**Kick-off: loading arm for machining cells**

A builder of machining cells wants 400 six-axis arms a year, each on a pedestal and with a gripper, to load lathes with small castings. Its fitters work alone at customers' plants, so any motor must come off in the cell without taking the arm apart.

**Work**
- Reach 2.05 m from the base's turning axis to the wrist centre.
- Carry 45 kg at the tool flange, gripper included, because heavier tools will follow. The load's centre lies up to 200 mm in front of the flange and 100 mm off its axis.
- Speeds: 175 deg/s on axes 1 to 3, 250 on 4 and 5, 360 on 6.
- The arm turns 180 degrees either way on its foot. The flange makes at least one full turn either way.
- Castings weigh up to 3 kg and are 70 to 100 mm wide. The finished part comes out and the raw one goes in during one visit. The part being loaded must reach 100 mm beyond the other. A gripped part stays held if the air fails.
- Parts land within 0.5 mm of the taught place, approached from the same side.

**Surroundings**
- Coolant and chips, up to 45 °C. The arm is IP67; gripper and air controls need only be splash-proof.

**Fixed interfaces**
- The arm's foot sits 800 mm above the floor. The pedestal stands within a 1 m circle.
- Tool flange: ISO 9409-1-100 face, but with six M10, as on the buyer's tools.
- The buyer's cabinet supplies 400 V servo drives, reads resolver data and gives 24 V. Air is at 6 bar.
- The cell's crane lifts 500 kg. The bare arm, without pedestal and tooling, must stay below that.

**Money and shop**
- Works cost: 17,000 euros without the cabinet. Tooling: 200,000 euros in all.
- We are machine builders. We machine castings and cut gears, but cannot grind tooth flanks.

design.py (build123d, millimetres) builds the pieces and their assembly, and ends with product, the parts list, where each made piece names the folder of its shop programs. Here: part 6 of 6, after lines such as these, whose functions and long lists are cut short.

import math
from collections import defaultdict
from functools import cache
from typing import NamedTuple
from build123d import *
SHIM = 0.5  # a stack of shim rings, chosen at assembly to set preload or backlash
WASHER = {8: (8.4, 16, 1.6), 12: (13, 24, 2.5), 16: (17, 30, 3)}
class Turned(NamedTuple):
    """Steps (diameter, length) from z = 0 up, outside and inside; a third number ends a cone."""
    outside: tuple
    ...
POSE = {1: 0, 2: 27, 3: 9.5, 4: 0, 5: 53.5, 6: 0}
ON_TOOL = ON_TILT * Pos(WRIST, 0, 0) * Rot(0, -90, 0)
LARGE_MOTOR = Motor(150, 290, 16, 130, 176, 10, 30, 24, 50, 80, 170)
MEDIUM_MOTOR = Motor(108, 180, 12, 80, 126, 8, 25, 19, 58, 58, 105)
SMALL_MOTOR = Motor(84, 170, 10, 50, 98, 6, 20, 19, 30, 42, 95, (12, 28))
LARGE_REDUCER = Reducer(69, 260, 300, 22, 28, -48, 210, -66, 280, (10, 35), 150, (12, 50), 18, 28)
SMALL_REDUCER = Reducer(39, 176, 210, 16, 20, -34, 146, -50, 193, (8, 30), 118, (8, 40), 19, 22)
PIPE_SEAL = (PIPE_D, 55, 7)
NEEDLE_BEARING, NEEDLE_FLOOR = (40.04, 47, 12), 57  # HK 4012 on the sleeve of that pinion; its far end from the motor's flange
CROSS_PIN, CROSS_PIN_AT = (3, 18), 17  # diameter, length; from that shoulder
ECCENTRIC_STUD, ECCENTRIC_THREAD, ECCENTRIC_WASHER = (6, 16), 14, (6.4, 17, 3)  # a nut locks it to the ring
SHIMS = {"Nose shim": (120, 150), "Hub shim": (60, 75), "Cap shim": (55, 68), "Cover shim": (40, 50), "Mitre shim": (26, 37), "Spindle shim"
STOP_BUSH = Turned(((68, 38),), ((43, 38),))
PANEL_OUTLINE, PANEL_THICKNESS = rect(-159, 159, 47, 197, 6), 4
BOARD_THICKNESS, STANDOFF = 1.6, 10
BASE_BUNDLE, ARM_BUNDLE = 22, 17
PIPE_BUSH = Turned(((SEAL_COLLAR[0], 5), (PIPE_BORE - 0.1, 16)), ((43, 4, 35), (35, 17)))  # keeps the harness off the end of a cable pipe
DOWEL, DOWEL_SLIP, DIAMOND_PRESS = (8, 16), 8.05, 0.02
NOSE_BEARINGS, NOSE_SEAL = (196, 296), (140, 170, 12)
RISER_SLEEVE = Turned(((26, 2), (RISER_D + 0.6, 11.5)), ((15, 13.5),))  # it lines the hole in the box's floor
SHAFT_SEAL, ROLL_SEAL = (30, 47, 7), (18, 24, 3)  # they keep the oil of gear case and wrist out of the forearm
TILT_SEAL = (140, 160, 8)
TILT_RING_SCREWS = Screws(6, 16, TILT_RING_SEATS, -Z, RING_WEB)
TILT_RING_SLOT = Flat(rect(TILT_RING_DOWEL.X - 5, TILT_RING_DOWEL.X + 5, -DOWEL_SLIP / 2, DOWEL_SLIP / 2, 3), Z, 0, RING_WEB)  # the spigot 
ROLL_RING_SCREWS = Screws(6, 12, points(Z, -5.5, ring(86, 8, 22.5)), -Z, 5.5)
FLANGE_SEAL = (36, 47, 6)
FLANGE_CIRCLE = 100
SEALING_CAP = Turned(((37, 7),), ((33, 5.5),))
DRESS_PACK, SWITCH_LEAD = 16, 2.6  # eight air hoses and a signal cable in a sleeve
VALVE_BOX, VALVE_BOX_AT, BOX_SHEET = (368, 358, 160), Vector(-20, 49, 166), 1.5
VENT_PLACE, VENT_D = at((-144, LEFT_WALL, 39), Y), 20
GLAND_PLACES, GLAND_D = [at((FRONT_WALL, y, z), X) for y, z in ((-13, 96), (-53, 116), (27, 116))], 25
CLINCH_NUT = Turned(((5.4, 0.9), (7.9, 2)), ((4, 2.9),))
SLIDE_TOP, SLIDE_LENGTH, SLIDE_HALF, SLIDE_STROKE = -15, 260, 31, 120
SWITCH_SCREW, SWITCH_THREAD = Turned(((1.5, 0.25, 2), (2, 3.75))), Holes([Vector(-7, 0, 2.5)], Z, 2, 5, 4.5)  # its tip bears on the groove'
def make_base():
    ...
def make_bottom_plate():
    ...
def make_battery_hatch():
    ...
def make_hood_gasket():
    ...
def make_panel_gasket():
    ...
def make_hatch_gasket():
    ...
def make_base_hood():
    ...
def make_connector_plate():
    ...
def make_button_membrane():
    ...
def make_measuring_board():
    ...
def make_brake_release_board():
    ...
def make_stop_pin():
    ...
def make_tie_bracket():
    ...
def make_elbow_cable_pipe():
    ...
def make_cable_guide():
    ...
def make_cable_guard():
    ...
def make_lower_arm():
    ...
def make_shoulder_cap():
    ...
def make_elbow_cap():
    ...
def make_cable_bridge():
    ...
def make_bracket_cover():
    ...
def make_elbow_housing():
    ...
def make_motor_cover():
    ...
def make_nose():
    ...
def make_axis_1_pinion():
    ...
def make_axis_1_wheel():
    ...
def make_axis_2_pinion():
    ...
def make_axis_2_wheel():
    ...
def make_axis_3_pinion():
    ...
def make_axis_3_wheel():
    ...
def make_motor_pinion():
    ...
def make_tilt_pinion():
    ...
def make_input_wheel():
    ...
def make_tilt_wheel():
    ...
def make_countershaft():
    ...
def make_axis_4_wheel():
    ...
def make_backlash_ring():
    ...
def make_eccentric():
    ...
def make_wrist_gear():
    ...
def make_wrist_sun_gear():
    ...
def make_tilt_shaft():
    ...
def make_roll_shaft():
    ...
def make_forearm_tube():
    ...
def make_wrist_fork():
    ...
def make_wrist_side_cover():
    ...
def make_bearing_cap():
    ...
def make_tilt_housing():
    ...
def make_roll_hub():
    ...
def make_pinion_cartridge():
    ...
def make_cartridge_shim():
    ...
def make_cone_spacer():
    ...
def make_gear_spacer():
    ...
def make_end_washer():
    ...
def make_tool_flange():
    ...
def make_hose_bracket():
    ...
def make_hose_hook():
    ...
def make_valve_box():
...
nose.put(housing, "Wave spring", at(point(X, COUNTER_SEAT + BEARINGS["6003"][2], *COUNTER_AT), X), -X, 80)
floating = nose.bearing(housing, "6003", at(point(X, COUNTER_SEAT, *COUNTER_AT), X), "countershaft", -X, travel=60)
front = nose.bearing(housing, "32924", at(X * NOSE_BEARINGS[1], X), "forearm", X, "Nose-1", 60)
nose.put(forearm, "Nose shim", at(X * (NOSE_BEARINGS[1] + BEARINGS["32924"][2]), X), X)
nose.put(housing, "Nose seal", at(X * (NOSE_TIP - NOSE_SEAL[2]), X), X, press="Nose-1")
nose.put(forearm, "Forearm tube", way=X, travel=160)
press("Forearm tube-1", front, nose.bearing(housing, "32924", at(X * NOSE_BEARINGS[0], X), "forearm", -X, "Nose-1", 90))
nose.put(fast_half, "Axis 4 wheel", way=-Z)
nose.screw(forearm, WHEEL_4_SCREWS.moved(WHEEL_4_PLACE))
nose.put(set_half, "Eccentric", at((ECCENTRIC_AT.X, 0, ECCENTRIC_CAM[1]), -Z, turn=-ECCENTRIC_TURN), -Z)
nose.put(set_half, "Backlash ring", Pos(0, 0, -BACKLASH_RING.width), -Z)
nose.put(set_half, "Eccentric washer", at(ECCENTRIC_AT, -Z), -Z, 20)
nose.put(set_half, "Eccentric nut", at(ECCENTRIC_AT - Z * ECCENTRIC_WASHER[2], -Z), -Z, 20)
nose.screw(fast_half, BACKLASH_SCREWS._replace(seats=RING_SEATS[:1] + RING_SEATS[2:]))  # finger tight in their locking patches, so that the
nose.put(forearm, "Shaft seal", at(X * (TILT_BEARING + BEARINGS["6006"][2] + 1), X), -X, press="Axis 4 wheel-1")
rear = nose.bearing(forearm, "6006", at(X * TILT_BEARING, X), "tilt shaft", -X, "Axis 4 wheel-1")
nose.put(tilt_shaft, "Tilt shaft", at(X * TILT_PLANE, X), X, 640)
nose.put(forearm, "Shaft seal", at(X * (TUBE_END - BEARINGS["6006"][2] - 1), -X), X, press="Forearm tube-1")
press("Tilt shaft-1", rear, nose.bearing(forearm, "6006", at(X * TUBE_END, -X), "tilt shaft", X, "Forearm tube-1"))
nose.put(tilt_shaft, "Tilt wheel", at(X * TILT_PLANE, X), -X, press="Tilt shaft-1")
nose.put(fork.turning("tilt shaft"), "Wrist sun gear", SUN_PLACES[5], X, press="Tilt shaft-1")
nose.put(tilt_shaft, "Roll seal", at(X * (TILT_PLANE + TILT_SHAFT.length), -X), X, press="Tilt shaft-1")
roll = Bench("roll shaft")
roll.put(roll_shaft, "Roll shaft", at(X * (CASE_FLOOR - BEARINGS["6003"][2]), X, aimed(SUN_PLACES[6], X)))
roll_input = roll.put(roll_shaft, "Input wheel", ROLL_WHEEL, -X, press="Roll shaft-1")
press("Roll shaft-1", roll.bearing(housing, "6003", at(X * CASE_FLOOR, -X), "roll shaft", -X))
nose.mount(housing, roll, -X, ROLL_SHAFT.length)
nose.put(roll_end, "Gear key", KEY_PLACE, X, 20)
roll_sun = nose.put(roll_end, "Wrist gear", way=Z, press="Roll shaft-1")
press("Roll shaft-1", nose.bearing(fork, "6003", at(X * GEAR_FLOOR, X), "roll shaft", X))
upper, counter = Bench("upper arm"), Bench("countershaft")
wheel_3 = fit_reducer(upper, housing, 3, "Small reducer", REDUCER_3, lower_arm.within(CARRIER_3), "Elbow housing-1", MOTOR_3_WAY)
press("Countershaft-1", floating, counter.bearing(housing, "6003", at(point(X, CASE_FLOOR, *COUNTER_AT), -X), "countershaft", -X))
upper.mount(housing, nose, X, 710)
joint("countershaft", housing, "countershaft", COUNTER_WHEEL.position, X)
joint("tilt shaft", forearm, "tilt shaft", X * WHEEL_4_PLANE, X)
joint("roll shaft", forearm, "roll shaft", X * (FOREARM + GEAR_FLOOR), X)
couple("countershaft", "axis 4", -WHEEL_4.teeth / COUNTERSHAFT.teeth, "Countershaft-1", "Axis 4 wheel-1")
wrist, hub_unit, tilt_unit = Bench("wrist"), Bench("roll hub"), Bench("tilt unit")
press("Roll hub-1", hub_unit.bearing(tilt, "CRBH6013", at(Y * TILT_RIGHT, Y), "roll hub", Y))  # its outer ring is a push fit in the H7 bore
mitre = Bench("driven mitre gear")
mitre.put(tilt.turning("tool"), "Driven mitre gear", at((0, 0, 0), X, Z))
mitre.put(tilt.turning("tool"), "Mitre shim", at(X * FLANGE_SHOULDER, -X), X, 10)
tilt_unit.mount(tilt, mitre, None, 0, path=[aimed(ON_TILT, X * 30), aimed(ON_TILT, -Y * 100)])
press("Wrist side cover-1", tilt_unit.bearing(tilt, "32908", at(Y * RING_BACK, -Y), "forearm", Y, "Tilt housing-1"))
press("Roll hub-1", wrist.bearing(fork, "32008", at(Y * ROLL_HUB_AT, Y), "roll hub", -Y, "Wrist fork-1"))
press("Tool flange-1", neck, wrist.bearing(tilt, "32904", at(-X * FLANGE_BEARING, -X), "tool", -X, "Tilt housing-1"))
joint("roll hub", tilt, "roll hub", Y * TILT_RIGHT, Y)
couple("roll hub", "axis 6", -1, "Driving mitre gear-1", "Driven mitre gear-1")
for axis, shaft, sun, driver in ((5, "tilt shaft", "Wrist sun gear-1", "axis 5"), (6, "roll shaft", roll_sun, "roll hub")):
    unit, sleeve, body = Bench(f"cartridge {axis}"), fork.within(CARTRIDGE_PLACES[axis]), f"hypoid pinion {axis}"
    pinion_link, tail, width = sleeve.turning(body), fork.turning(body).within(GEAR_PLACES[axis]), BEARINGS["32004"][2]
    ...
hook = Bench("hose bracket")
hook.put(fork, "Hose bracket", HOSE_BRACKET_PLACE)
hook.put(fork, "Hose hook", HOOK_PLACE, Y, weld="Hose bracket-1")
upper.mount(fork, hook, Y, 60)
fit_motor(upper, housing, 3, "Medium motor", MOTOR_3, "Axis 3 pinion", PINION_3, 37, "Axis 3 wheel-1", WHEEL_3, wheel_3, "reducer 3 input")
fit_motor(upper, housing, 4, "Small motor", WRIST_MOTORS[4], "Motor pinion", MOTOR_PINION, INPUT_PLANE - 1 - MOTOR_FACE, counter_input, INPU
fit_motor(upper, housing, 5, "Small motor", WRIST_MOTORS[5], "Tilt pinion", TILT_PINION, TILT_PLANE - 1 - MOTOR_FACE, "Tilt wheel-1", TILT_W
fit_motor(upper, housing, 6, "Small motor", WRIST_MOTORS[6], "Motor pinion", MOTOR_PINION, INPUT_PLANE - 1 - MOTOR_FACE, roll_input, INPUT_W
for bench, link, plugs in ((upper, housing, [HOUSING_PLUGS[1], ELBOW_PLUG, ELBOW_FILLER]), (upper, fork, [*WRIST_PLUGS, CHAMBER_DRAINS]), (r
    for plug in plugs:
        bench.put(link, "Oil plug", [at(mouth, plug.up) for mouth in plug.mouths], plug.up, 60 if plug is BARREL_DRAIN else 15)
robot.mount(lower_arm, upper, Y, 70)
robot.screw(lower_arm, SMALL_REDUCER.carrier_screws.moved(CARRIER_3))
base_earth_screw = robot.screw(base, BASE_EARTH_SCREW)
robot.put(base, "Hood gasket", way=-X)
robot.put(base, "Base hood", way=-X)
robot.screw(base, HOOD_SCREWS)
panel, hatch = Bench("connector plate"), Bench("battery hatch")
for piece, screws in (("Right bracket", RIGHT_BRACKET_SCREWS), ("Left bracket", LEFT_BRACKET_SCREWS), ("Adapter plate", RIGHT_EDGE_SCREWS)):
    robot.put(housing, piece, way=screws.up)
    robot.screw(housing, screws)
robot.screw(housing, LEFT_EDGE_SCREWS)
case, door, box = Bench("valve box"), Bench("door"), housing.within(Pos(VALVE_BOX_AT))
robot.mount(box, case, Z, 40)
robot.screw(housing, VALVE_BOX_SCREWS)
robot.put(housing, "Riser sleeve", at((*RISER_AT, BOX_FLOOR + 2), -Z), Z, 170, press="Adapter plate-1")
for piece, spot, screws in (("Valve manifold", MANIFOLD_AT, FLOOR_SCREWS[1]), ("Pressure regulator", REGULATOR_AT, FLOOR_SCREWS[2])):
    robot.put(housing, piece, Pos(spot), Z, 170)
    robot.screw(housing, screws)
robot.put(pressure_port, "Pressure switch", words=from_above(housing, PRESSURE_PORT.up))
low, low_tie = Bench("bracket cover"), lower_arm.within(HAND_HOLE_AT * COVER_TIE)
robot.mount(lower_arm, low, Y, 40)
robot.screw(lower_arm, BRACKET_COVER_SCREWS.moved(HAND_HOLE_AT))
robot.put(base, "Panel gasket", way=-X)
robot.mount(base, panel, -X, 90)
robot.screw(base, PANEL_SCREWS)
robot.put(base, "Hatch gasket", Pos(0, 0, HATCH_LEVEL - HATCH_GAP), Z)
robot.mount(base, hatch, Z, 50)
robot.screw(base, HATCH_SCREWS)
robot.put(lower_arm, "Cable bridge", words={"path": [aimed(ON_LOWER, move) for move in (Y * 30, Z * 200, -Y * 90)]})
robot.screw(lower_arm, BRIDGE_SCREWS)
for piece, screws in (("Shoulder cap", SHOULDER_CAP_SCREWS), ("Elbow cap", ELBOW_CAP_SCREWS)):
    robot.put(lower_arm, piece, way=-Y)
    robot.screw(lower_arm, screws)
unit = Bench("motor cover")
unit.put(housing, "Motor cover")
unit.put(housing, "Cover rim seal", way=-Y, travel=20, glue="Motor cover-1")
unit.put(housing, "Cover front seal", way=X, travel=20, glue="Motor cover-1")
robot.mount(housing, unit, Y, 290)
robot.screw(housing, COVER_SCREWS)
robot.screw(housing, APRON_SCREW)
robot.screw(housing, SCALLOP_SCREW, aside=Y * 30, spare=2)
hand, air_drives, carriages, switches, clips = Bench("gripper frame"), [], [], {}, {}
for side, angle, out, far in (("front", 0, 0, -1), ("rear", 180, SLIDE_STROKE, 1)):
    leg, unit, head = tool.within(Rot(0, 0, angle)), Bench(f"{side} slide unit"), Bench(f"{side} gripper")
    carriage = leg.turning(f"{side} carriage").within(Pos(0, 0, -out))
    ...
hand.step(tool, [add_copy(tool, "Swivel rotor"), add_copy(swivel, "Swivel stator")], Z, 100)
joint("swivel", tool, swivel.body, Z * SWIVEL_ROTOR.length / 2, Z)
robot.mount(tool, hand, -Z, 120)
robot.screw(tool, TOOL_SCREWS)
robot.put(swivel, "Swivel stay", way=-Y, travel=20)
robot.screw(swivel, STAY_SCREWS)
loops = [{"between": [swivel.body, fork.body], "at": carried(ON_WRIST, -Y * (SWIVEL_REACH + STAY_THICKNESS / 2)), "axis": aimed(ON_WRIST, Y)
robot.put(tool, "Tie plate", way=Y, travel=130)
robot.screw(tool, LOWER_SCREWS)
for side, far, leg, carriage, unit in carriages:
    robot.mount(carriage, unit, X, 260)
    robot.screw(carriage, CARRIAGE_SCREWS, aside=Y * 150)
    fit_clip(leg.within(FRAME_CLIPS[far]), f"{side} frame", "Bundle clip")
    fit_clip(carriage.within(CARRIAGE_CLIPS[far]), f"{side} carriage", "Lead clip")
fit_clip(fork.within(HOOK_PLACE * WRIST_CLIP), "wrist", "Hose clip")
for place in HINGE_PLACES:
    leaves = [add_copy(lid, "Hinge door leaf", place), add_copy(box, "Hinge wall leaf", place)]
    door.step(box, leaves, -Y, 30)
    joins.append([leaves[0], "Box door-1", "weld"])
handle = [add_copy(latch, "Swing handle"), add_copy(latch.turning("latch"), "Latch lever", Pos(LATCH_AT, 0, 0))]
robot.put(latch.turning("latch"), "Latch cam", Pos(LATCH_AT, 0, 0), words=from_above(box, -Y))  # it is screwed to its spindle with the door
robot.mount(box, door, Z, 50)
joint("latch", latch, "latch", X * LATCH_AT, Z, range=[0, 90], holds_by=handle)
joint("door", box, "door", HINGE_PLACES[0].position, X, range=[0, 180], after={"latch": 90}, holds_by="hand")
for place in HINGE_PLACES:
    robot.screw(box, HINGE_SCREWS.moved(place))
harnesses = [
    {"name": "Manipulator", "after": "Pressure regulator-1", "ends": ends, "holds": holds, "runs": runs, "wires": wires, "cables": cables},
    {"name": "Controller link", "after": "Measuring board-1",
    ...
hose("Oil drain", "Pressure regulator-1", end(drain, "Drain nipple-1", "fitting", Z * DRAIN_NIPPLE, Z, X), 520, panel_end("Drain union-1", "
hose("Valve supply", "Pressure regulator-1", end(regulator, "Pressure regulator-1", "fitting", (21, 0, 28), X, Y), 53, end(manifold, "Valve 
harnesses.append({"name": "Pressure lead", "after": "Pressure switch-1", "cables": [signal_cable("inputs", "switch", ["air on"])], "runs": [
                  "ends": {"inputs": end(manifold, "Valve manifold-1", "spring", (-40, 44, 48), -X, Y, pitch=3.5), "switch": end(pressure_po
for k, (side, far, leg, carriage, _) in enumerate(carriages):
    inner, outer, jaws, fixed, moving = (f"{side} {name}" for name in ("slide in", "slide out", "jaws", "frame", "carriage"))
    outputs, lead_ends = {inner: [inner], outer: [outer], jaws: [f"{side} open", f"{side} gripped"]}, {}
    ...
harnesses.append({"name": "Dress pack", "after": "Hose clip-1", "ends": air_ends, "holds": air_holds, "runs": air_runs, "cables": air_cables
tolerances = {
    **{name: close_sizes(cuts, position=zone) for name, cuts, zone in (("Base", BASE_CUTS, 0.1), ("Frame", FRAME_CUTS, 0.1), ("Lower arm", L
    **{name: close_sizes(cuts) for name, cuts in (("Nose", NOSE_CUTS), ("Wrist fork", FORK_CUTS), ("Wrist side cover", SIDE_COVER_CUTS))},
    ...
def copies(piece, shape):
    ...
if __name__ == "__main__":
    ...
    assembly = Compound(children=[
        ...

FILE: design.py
        *copies("Large reducer crank", reducer_crank(LARGE_REDUCER)),  # Large reducer crank
        *copies("Axis 1 wheel", make_axis_1_wheel()),  # Axis 1 wheel
        *copies("Large reducer O-ring", o_ring(LARGE_REDUCER.body)),  # Large reducer O-ring
        *copies("Pipe seal", lip_seal(*PIPE_SEAL)),  # Pipe seal
        *copies("Pipe bush", plain_turned(PIPE_BUSH)),  # Pipe bush
        *copies("Axis 2 wheel", make_axis_2_wheel()),  # Axis 2 wheel
        *copies("Needle bearing", plain_ring(*NEEDLE_BEARING)),  # Needle bearing
        *copies("Base", make_base()),  # Base
        *copies("Stop bush", plain_turned(STOP_BUSH)),  # Stop bush
        *copies("Stop pin", make_stop_pin()),  # Stop pin
        *copies("Port plug", plain_turned(Turned(((10, 8),), ((5, 4),)))),  # Port plug
        *copies("Drain nipple", drain_nipple()),  # Drain nipple
        *copies("Bottom plate", make_bottom_plate()),  # Bottom plate
        *copies("Tie bracket", make_tie_bracket()),  # Tie bracket
        *copies("Washer M16", plain_ring(*WASHER[16])),  # Washer M16
        *copies("Cable guide", make_cable_guide()),  # Cable guide
        *copies("Arm cable seal", cable_seal(ARM_BUNDLE)),  # Arm cable seal
        *copies("Base cable seal", cable_seal(BASE_BUNDLE)),  # Base cable seal
        *copies("Cable guard", make_cable_guard()),  # Cable guard
        *copies("Large motor stator", motor_stator(LARGE_MOTOR)),  # Large motor stator
        *copies("Large motor rotor", motor_rotor(LARGE_MOTOR)),  # Large motor rotor
        *copies("Large motor brake", motor_insert(LARGE_MOTOR, 1)),  # Large motor brake
        *copies("Large motor resolver", motor_insert(LARGE_MOTOR, 2)),  # Large motor resolver
        *copies("Large motor lid", motor_lid()),  # Large motor lid
        *copies("Axis 1 pinion", make_axis_1_pinion()),  # Axis 1 pinion
        *copies("Large motor O-ring", o_ring(LARGE_MOTOR.pilot)),  # Large motor O-ring
        *copies("Axis 2 pinion", make_axis_2_pinion()),  # Axis 2 pinion
        *copies("Lower arm", make_lower_arm()),  # Lower arm
        *copies("Front damper", shoulder_damper(1)),  # Front damper
        *copies("Rear damper", shoulder_damper(-1)),  # Rear damper
        *copies("Washer M12", plain_ring(*WASHER[12])),  # Washer M12
        *copies("Nose", make_nose()),  # Nose
        *copies("Bearing 32924 outer ring", outer_ring("32924")),  # Bearing 32924 outer ring
        *copies("Bearing 32924 inner ring", inner_ring("32924")),  # Bearing 32924 inner ring
        *copies("Nose seal", lip_seal(*NOSE_SEAL)),  # Nose seal
        *copies("Forearm tube", make_forearm_tube()),  # Forearm tube
        *copies("Axis 4 wheel", make_axis_4_wheel()),  # Axis 4 wheel
        *copies("Backlash ring", make_backlash_ring()),  # Backlash ring
        *copies("Eccentric", make_eccentric()),  # Eccentric
        *copies("Eccentric washer", plain_ring(*ECCENTRIC_WASHER)),  # Eccentric washer
        *copies("Eccentric nut", lock_nut(6, 10, 5.2)),  # Eccentric nut
        *copies("Bearing 6006 outer ring", outer_ring("6006")),  # Bearing 6006 outer ring
        *copies("Bearing 6006 inner ring", inner_ring("6006")),  # Bearing 6006 inner ring
        *copies("Tilt shaft", make_tilt_shaft()),  # Tilt shaft
        *copies("Shaft seal", lip_seal(*SHAFT_SEAL)),  # Shaft seal
        *copies("Tilt wheel", make_tilt_wheel()),  # Tilt wheel
        *copies("Wrist sun gear", make_wrist_sun_gear()),  # Wrist sun gear
        *copies("Elbow housing", make_elbow_housing()),  # Elbow housing
        *copies("Elbow cable pipe", make_elbow_cable_pipe()),  # Elbow cable pipe
        *copies("Small reducer input", reducer_input(SMALL_REDUCER)),  # Small reducer input
        *copies("Small reducer carrier", reducer_carrier(SMALL_REDUCER)),  # Small reducer carrier
        *copies("Small reducer case", reducer_case(SMALL_REDUCER)),  # Small reducer case
        *copies("Small reducer disc", cycloidal_disc(SMALL_REDUCER)),  # Small reducer disc
        *copies("Small reducer crank", reducer_crank(SMALL_REDUCER)),  # Small reducer crank
        *copies("Axis 3 wheel", make_axis_3_wheel()),  # Axis 3 wheel
        *copies("Small reducer O-ring", o_ring(SMALL_REDUCER.body)),  # Small reducer O-ring
        *copies("Countershaft", make_countershaft()),  # Countershaft
        *copies("Input wheel", make_input_wheel()),  # Input wheel
        *copies("Roll shaft", make_roll_shaft()),  # Roll shaft
        *copies("Roll seal", plain_ring(*ROLL_SEAL)),  # Roll seal
        *copies("Bearing 6003 outer ring", outer_ring("6003")),  # Bearing 6003 outer ring
        *copies("Bearing 6003 inner ring", inner_ring("6003")),  # Bearing 6003 inner ring
        *copies("Wave spring", wave_spring()),  # Wave spring
        *copies("Dowel", plain_turned(Turned((DOWEL,)))),  # Dowel
        *copies("Wrist gear", make_wrist_gear()),  # Wrist gear
        *copies("Gear key", parallel_key()),  # Gear key
        *copies("Roll hub", make_roll_hub()),  # Roll hub
        *copies("Axis 6 hypoid ring gear", hypoid_ring(6, ROLL_RING_SCREWS.tapped())),  # Axis 6 hypoid ring gear
        *copies("Driving mitre gear", mitre_gear(shank=True)),  # Driving mitre gear
        *copies("Tilt housing", make_tilt_housing()),  # Tilt housing
        *copies("Bearing 32904 outer ring", outer_ring("32904")),  # Bearing 32904 outer ring
        *copies("Bearing 32904 inner ring", inner_ring("32904")),  # Bearing 32904 inner ring
        *copies("Bearing 32906 outer ring", outer_ring("32906")),  # Bearing 32906 outer ring
        *copies("Bearing 32906 inner ring", inner_ring("32906")),  # Bearing 32906 inner ring
        *copies("Flange seal", lip_seal(*FLANGE_SEAL)),  # Flange seal
        *copies("Driven mitre gear", mitre_gear(shank=False)),  # Driven mitre gear
        *copies("Bearing CRBH6013 outer ring", outer_ring("CRBH6013")),  # Bearing CRBH6013 outer ring
        *copies("Bearing CRBH6013 inner ring", inner_ring("CRBH6013")),  # Bearing CRBH6013 inner ring
        *copies("Bearing 32008 outer ring", outer_ring("32008")),  # Bearing 32008 outer ring
        *copies("Bearing 32008 inner ring", inner_ring("32008")),  # Bearing 32008 inner ring
        *copies("Bearing 32908 outer ring", outer_ring("32908")),  # Bearing 32908 outer ring
        *copies("Bearing 32908 inner ring", inner_ring("32908")),  # Bearing 32908 inner ring
        *copies("Wrist fork", make_wrist_fork()),  # Wrist fork
        *copies("Bearing cap", make_bearing_cap()),  # Bearing cap
        *copies("Tilt seal", lip_seal(*TILT_SEAL)),  # Tilt seal
        *copies("Tool flange", make_tool_flange()),  # Tool flange
        *copies("End washer", make_end_washer()),  # End washer
        *copies("Sealing cap", plain_turned(SEALING_CAP)),  # Sealing cap
        *copies("Pinion cartridge", make_pinion_cartridge()),  # Pinion cartridge
        *copies("Cartridge shim", make_cartridge_shim()),  # Cartridge shim
        *copies("Bearing 32004 outer ring", outer_ring("32004")),  # Bearing 32004 outer ring
        *copies("Bearing 32004 inner ring", inner_ring("32004")),  # Bearing 32004 inner ring
        *copies("Axis 5 hypoid pinion", hypoid_pinion(5)),  # Axis 5 hypoid pinion
        *copies("Gear spacer", make_gear_spacer()),  # Gear spacer
        *copies("Cone spacer", make_cone_spacer()),  # Cone spacer
        *copies("Axis 6 hypoid pinion", hypoid_pinion(6)),  # Axis 6 hypoid pinion
        *copies("Axis 5 hypoid ring gear", hypoid_ring(5, TILT_RING_SCREWS.clear(), TILT_RING_SLOT)),  # Axis 5 hypoid ring gear
        *copies("Wrist side cover", make_wrist_side_cover()),  # Wrist side cover
        *copies("Nose shim", plain_ring(*SHIMS["Nose shim"], SHIM)),  # Nose shim
        *copies("Hub shim", plain_ring(*SHIMS["Hub shim"], SHIM)),  # Hub shim
        *copies("Mitre shim", plain_ring(*SHIMS["Mitre shim"], SHIM)),  # Mitre shim
        *copies("Cap shim", plain_ring(*SHIMS["Cap shim"], SHIM)),  # Cap shim
        *copies("Cover shim", plain_ring(*SHIMS["Cover shim"], SHIM)),  # Cover shim
        *copies("Spindle shim", plain_ring(*SHIMS["Spindle shim"], SHIM)),  # Spindle shim
        *copies("Hose bracket", make_hose_bracket()),  # Hose bracket
        *copies("Hose hook", make_hose_hook()),  # Hose hook
        *copies("Medium motor stator", motor_stator(MEDIUM_MOTOR)),  # Medium motor stator
        *copies("Medium motor rotor", motor_rotor(MEDIUM_MOTOR)),  # Medium motor rotor
        *copies("Medium motor brake", motor_insert(MEDIUM_MOTOR, 1)),  # Medium motor brake
        *copies("Medium motor resolver", motor_insert(MEDIUM_MOTOR, 2)),  # Medium motor resolver
        *copies("Axis 3 pinion", make_axis_3_pinion()),  # Axis 3 pinion
        *copies("Medium motor O-ring", o_ring(MEDIUM_MOTOR.pilot)),  # Medium motor O-ring
        *copies("Small motor stator", motor_stator(SMALL_MOTOR)),  # Small motor stator
        *copies("Small motor rotor", motor_rotor(SMALL_MOTOR)),  # Small motor rotor
        *copies("Small motor brake", motor_insert(SMALL_MOTOR, 1)),  # Small motor brake
        *copies("Small motor resolver", motor_insert(SMALL_MOTOR, 2)),  # Small motor resolver
        *copies("Motor pinion", make_motor_pinion()),  # Motor pinion
        *copies("Cross pin", plain_turned(Turned((CROSS_PIN,), ((1.6, CROSS_PIN[1]),)))),  # Cross pin
        *copies("Small motor O-ring", o_ring(SMALL_MOTOR.pilot)),  # Small motor O-ring
        *copies("Tilt pinion", make_tilt_pinion()),  # Tilt pinion
        *copies("Elbow damper", elbow_damper()),  # Elbow damper
        *copies("Breather", breather()),  # Breather
        *copies("Filler plug", oil_plug()),  # Filler plug
        *copies("Riser gland", riser_gland()),  # Riser gland
        *copies("Riser sleeve", plain_turned(RISER_SLEEVE)),  # Riser sleeve
        *copies("Oil plug", oil_plug()),  # Oil plug
        *copies("Washer M8", plain_ring(*WASHER[8])),  # Washer M8
        *copies("Cable bridge", make_cable_bridge()),  # Cable bridge
        *copies("Bracket nut", lock_nut(5, 8, 4.7)),  # Bracket nut
        *copies("Bracket cover", make_bracket_cover()),  # Bracket cover
        *copies("Hood gasket", make_hood_gasket()),  # Hood gasket
        *copies("Base hood", make_base_hood()),  # Base hood
        *copies("Connector plate", make_connector_plate()),  # Connector plate
        *copies("Standoff", plain_ring(3, 4.2, STANDOFF)),  # Standoff
        *copies("Button membrane", make_button_membrane()),  # Button membrane
        *copies("Power socket", power_socket()),  # Power socket
        *copies("Signal socket", bulkhead(20, PANEL_THICKNESS, 25, 22)),  # Signal socket
        *copies("Lock nut M20", lock_nut(20)),  # Lock nut M20
        *copies("Air inlet", bulkhead(14, PANEL_THICKNESS, 17, 14, bore=4)),  # Air inlet
        *copies("Drain union", bulkhead(14, PANEL_THICKNESS, 17, 14, bore=4)),  # Drain union
        *copies("Lock nut M14", lock_nut(14)),  # Lock nut M14
        *copies("Measuring board", make_measuring_board()),  # Measuring board
        *copies("Brake release board", make_brake_release_board()),  # Brake release board
        *copies("Battery hatch", make_battery_hatch()),  # Battery hatch
        *copies("Battery", battery()),  # Battery
        *copies("Battery clip", battery_clip()),  # Battery clip
        *copies("Hatch gasket", make_hatch_gasket()),  # Hatch gasket
        *copies("Panel gasket", make_panel_gasket()),  # Panel gasket
        *copies("Earth nut", lock_nut(5, 8, 4.7)),  # Earth nut
        *copies("Shoulder cap", make_shoulder_cap()),  # Shoulder cap
        *copies("Elbow cap", make_elbow_cap()),  # Elbow cap
        *copies("Motor cover", make_motor_cover()),  # Motor cover
        *copies("Cover rim seal", cover_seal(False)),  # Cover rim seal
        *copies("Cover front seal", cover_seal(True)),  # Cover front seal
        *copies("Right bracket", make_right_bracket()),  # Right bracket
        *copies("Left bracket", make_left_bracket()),  # Left bracket
        *copies("Adapter plate", make_adapter_plate()),  # Adapter plate
        *copies("Valve box", make_valve_box()),  # Valve box
        *copies("Port plate", make_port_plate()),  # Port plate
        *copies("Conduit flange", conduit_flange()),  # Conduit flange
        *copies("Box vent", bulkhead(VENT_D, BOX_SHEET, 26, 8)),  # Box vent
        *copies("Hose gland", bulkhead(GLAND_D, BOX_SHEET, 29, 14, bore=DRESS_PACK)),  # Hose gland
        *copies("Spare gland", bulkhead(GLAND_D, BOX_SHEET, 29, 14)),  # Spare gland
        *copies("Lock nut M25", lock_nut(25)),  # Lock nut M25
        *copies("Valve manifold", valve_manifold()),  # Valve manifold
        *copies("Pressure regulator", pressure_regulator()),  # Pressure regulator
        *copies("Pressure switch", pressure_switch()),  # Pressure switch
        *copies("Box door", make_box_door()),  # Box door
        *copies("Hinge door leaf", door_leaf()),  # Hinge door leaf
        *copies("Hinge wall leaf", fixed_leaf()),  # Hinge wall leaf
        *copies("Clinch nut", plain_turned(CLINCH_NUT, -CLINCH_NUT.outside[0][1])),  # Clinch nut
        *copies("Latch keeper", make_latch_keeper()),  # Latch keeper
        *copies("Latch lever", latch_lever()),  # Latch lever
        *copies("Latch cam", latch_cam()),  # Latch cam
        *copies("Door seal", make_door_seal()),  # Door seal
        *copies("Swing handle", swing_handle()),  # Swing handle
        *copies("Tool plate", make_tool_plate()),  # Tool plate
        *copies("Diamond pin", diamond_pin()),  # Diamond pin
        *copies("Slide body", slide_body()),  # Slide body
        *copies("Slide table", slide_table()),  # Slide table
        *copies("Side plate", make_side_plate()),  # Side plate
        *copies("Hose clip", p_clip("Hose clip")),  # Hose clip
        *copies("Bundle clip", p_clip("Bundle clip")),  # Bundle clip
        *copies("Lead clip", p_clip("Lead clip")),  # Lead clip
        *copies("Slide switch", cylinder_switch()),  # Slide switch
        *copies("Gripper switch", cylinder_switch()),  # Gripper switch
        *copies("Switch screw", plain_turned(SWITCH_SCREW, -SWITCH_SCREW.length)),  # Switch screw
        *copies("Check valve", check_valve()),  # Check valve
        *copies("Stop plate", make_stop_plate()),  # Stop plate
        *copies("Shock absorber", shock_absorber()),  # Shock absorber
        *copies("Carriage plate", make_carriage_plate()),  # Carriage plate
        *copies("Gusset", make_gusset()),  # Gusset
        *copies("Gripper body", gripper_body()),  # Gripper body
        *copies("Gripper jaw", gripper_jaw()),  # Gripper jaw
        *copies("Mount plate", make_mount_plate()),  # Mount plate
        *copies("Jaw carrier", make_jaw_carrier()),  # Jaw carrier
        *copies("Finger", make_finger()),  # Finger
        *copies("Finger pad", make_finger_pad()),  # Finger pad
        *copies("Swivel rotor", swivel_rotor()),  # Swivel rotor
        *copies("Swivel stator", swivel_stator()),  # Swivel stator
        *copies("Swivel stay", make_swivel_stay()),  # Swivel stay
        *copies("Tie plate", make_tie_plate()),  # Tie plate
        *copies("Cap screw M3x8, thread lock", screw(3, 8)),  # Cap screw M3x8, thread lock
        *copies("Cap screw M4x8, thread lock", screw(4, 8)),  # Cap screw M4x8, thread lock
        *copies("Cap screw M4x16, thread lock", screw(4, 16)),  # Cap screw M4x16, thread lock
        *copies("Cap screw M4x20, thread lock", screw(4, 20)),  # Cap screw M4x20, thread lock
        *copies("Cap screw M5x12, thread lock", screw(5, 12)),  # Cap screw M5x12, thread lock
        *copies("Cap screw M5x16, thread lock", screw(5, 16)),  # Cap screw M5x16, thread lock
        *copies("Cap screw M5x20, thread lock", screw(5, 20)),  # Cap screw M5x20, thread lock
        *copies("Cap screw M6x12, thread lock", screw(6, 12)),  # Cap screw M6x12, thread lock
        *copies("Cap screw M6x16, thread lock", screw(6, 16)),  # Cap screw M6x16, thread lock
        *copies("Cap screw M6x20, thread lock", screw(6, 20)),  # Cap screw M6x20, thread lock
        *copies("Cap screw M6x25, thread lock", screw(6, 25)),  # Cap screw M6x25, thread lock
        *copies("Cap screw M6x30, thread lock", screw(6, 30)),  # Cap screw M6x30, thread lock
        *copies("Cap screw M6x40, thread lock", screw(6, 40)),  # Cap screw M6x40, thread lock
        *copies("Cap screw M6x45, thread lock", screw(6, 45)),  # Cap screw M6x45, thread lock
        *copies("Cap screw M8x25, thread lock", screw(8, 25)),  # Cap screw M8x25, thread lock
        *copies("Cap screw M8x30, thread lock", screw(8, 30)),  # Cap screw M8x30, thread lock
        *copies("Cap screw M8x40, thread lock", screw(8, 40)),  # Cap screw M8x40, thread lock
        *copies("Cap screw M8x50, thread lock", screw(8, 50)),  # Cap screw M8x50, thread lock
        *copies("Cap screw M8x100, thread lock", screw(8, 100)),  # Cap screw M8x100, thread lock
        *copies("Cap screw M10x25, thread lock", screw(10, 25)),  # Cap screw M10x25, thread lock
        *copies("Cap screw M10x30, thread lock", screw(10, 30)),  # Cap screw M10x30, thread lock
        *copies("Cap screw M10x35, thread lock", screw(10, 35)),  # Cap screw M10x35, thread lock
        *copies("Cap screw M12x50, thread lock", screw(12, 50)),  # Cap screw M12x50, thread lock
        *copies("Cap screw M16x60, thread lock", screw(16, 60)),  # Cap screw M16x60, thread lock
        *copies("Button screw M4x6, thread lock", screw(4, 6, button=True)),  # Button screw M4x6, thread lock
        *copies("Button screw M4x8, thread lock", screw(4, 8, button=True)),  # Button screw M4x8, thread lock
        *copies("Button screw M5x8, thread lock", screw(5, 8, button=True)),  # Button screw M5x8, thread lock
        *copies("Button screw M5x10", screw(5, 10, button=True)),  # Button screw M5x10
        *copies("Button screw M5x10, thread lock", screw(5, 10, button=True)),  # Button screw M5x10, thread lock
        *copies("Button screw M5x12, thread lock", screw(5, 12, button=True)),  # Button screw M5x12, thread lock
        *copies("Button screw M6x12, thread lock", screw(6, 12, button=True)),  # Button screw M6x12, thread lock
        *copies("Button screw M6x16, thread lock", screw(6, 16, button=True)),  # Button screw M6x16, thread lock
        *copies("Button screw M8x25, thread lock", screw(8, 25, button=True)),  # Button screw M8x25, thread lock
    ])

    product = {
        "name": "Six-axis industrial robot arm with twin air gripper",
        "yearly": 400,
        "pieces": pieces,
        "bodies": bodies,
        "joins": joins,
        "joints": joints,
        "loops": loops,
        "couples": couples,
        "followers": [{"joint": "stop pin", "between": ["Stop pin-1", "Frame-1"], "pushed": True}],
        "drives": [{"joint": f"axis {axis}", "by": motors[axis], "rated": rated, "peak": peak, "speed": speed, "brake": True, **coupled} for axis, rated, peak, speed, coupled in (
            (1, 3600, 7000, 175, {}), (2, 3600, 7000, 175, {}), (3, 1350, 2800, 175, {}),
            (4, 190, 450, 250, {}), (5, 220, 450, 250, {"with": "axis 4"}), (6, 80, 200, 360, {"with": "axis 5"}))] + air_drives,  # motor 6 turns with axis 4 too
        "tools": [{"on": "Tool flange-1", "at": ON_TOOL.position, "payload_kg": 45}],
        "harnesses": harnesses,
        "tolerances": tolerances,
        "order": order,
        "show": [
            {"move": {"axis 2": 14, "axis 3": 6, "axis 5": -20}, "seconds": 0.8},
            {"move": {"rear outer jaw": -20}, "seconds": 0.3},
            {"move": {"axis 2": -12, "axis 3": -10, "axis 5": 22, "rear slide": -SLIDE_STROKE}, "seconds": 0.8},
            {"move": {"axis 1": 70, "axis 2": 5, "axis 3": -30, "axis 4": 90, "axis 5": -10, "axis 6": 90}, "seconds": 1.5},
            {"move": {"front slide": SLIDE_STROKE}, "seconds": 0.5},
            {"move": {"front outer jaw": -20, "rear outer jaw": 0}, "seconds": 0.3},
            {"move": {"front slide": 0}, "seconds": 0.5},
            {"move": {**{f"axis {axis}": 0 for axis in POSE}, "rear slide": 0, "front outer jaw": 0}, "seconds": 1.5}],
        "stands": False,
        "mounted": ["Floor plate-1"],
        "spec": {"grams": 425000 + 465000 + 12000 + 18000,
                 "ip": 67,  # of the arm; valve box and gripper only keep out dust and splashes
                 "volts": 400, "watts": 1500, "ambient": 45, "mates": [["Tool flange-1", f"PCD {FLANGE_CIRCLE}"]]}}
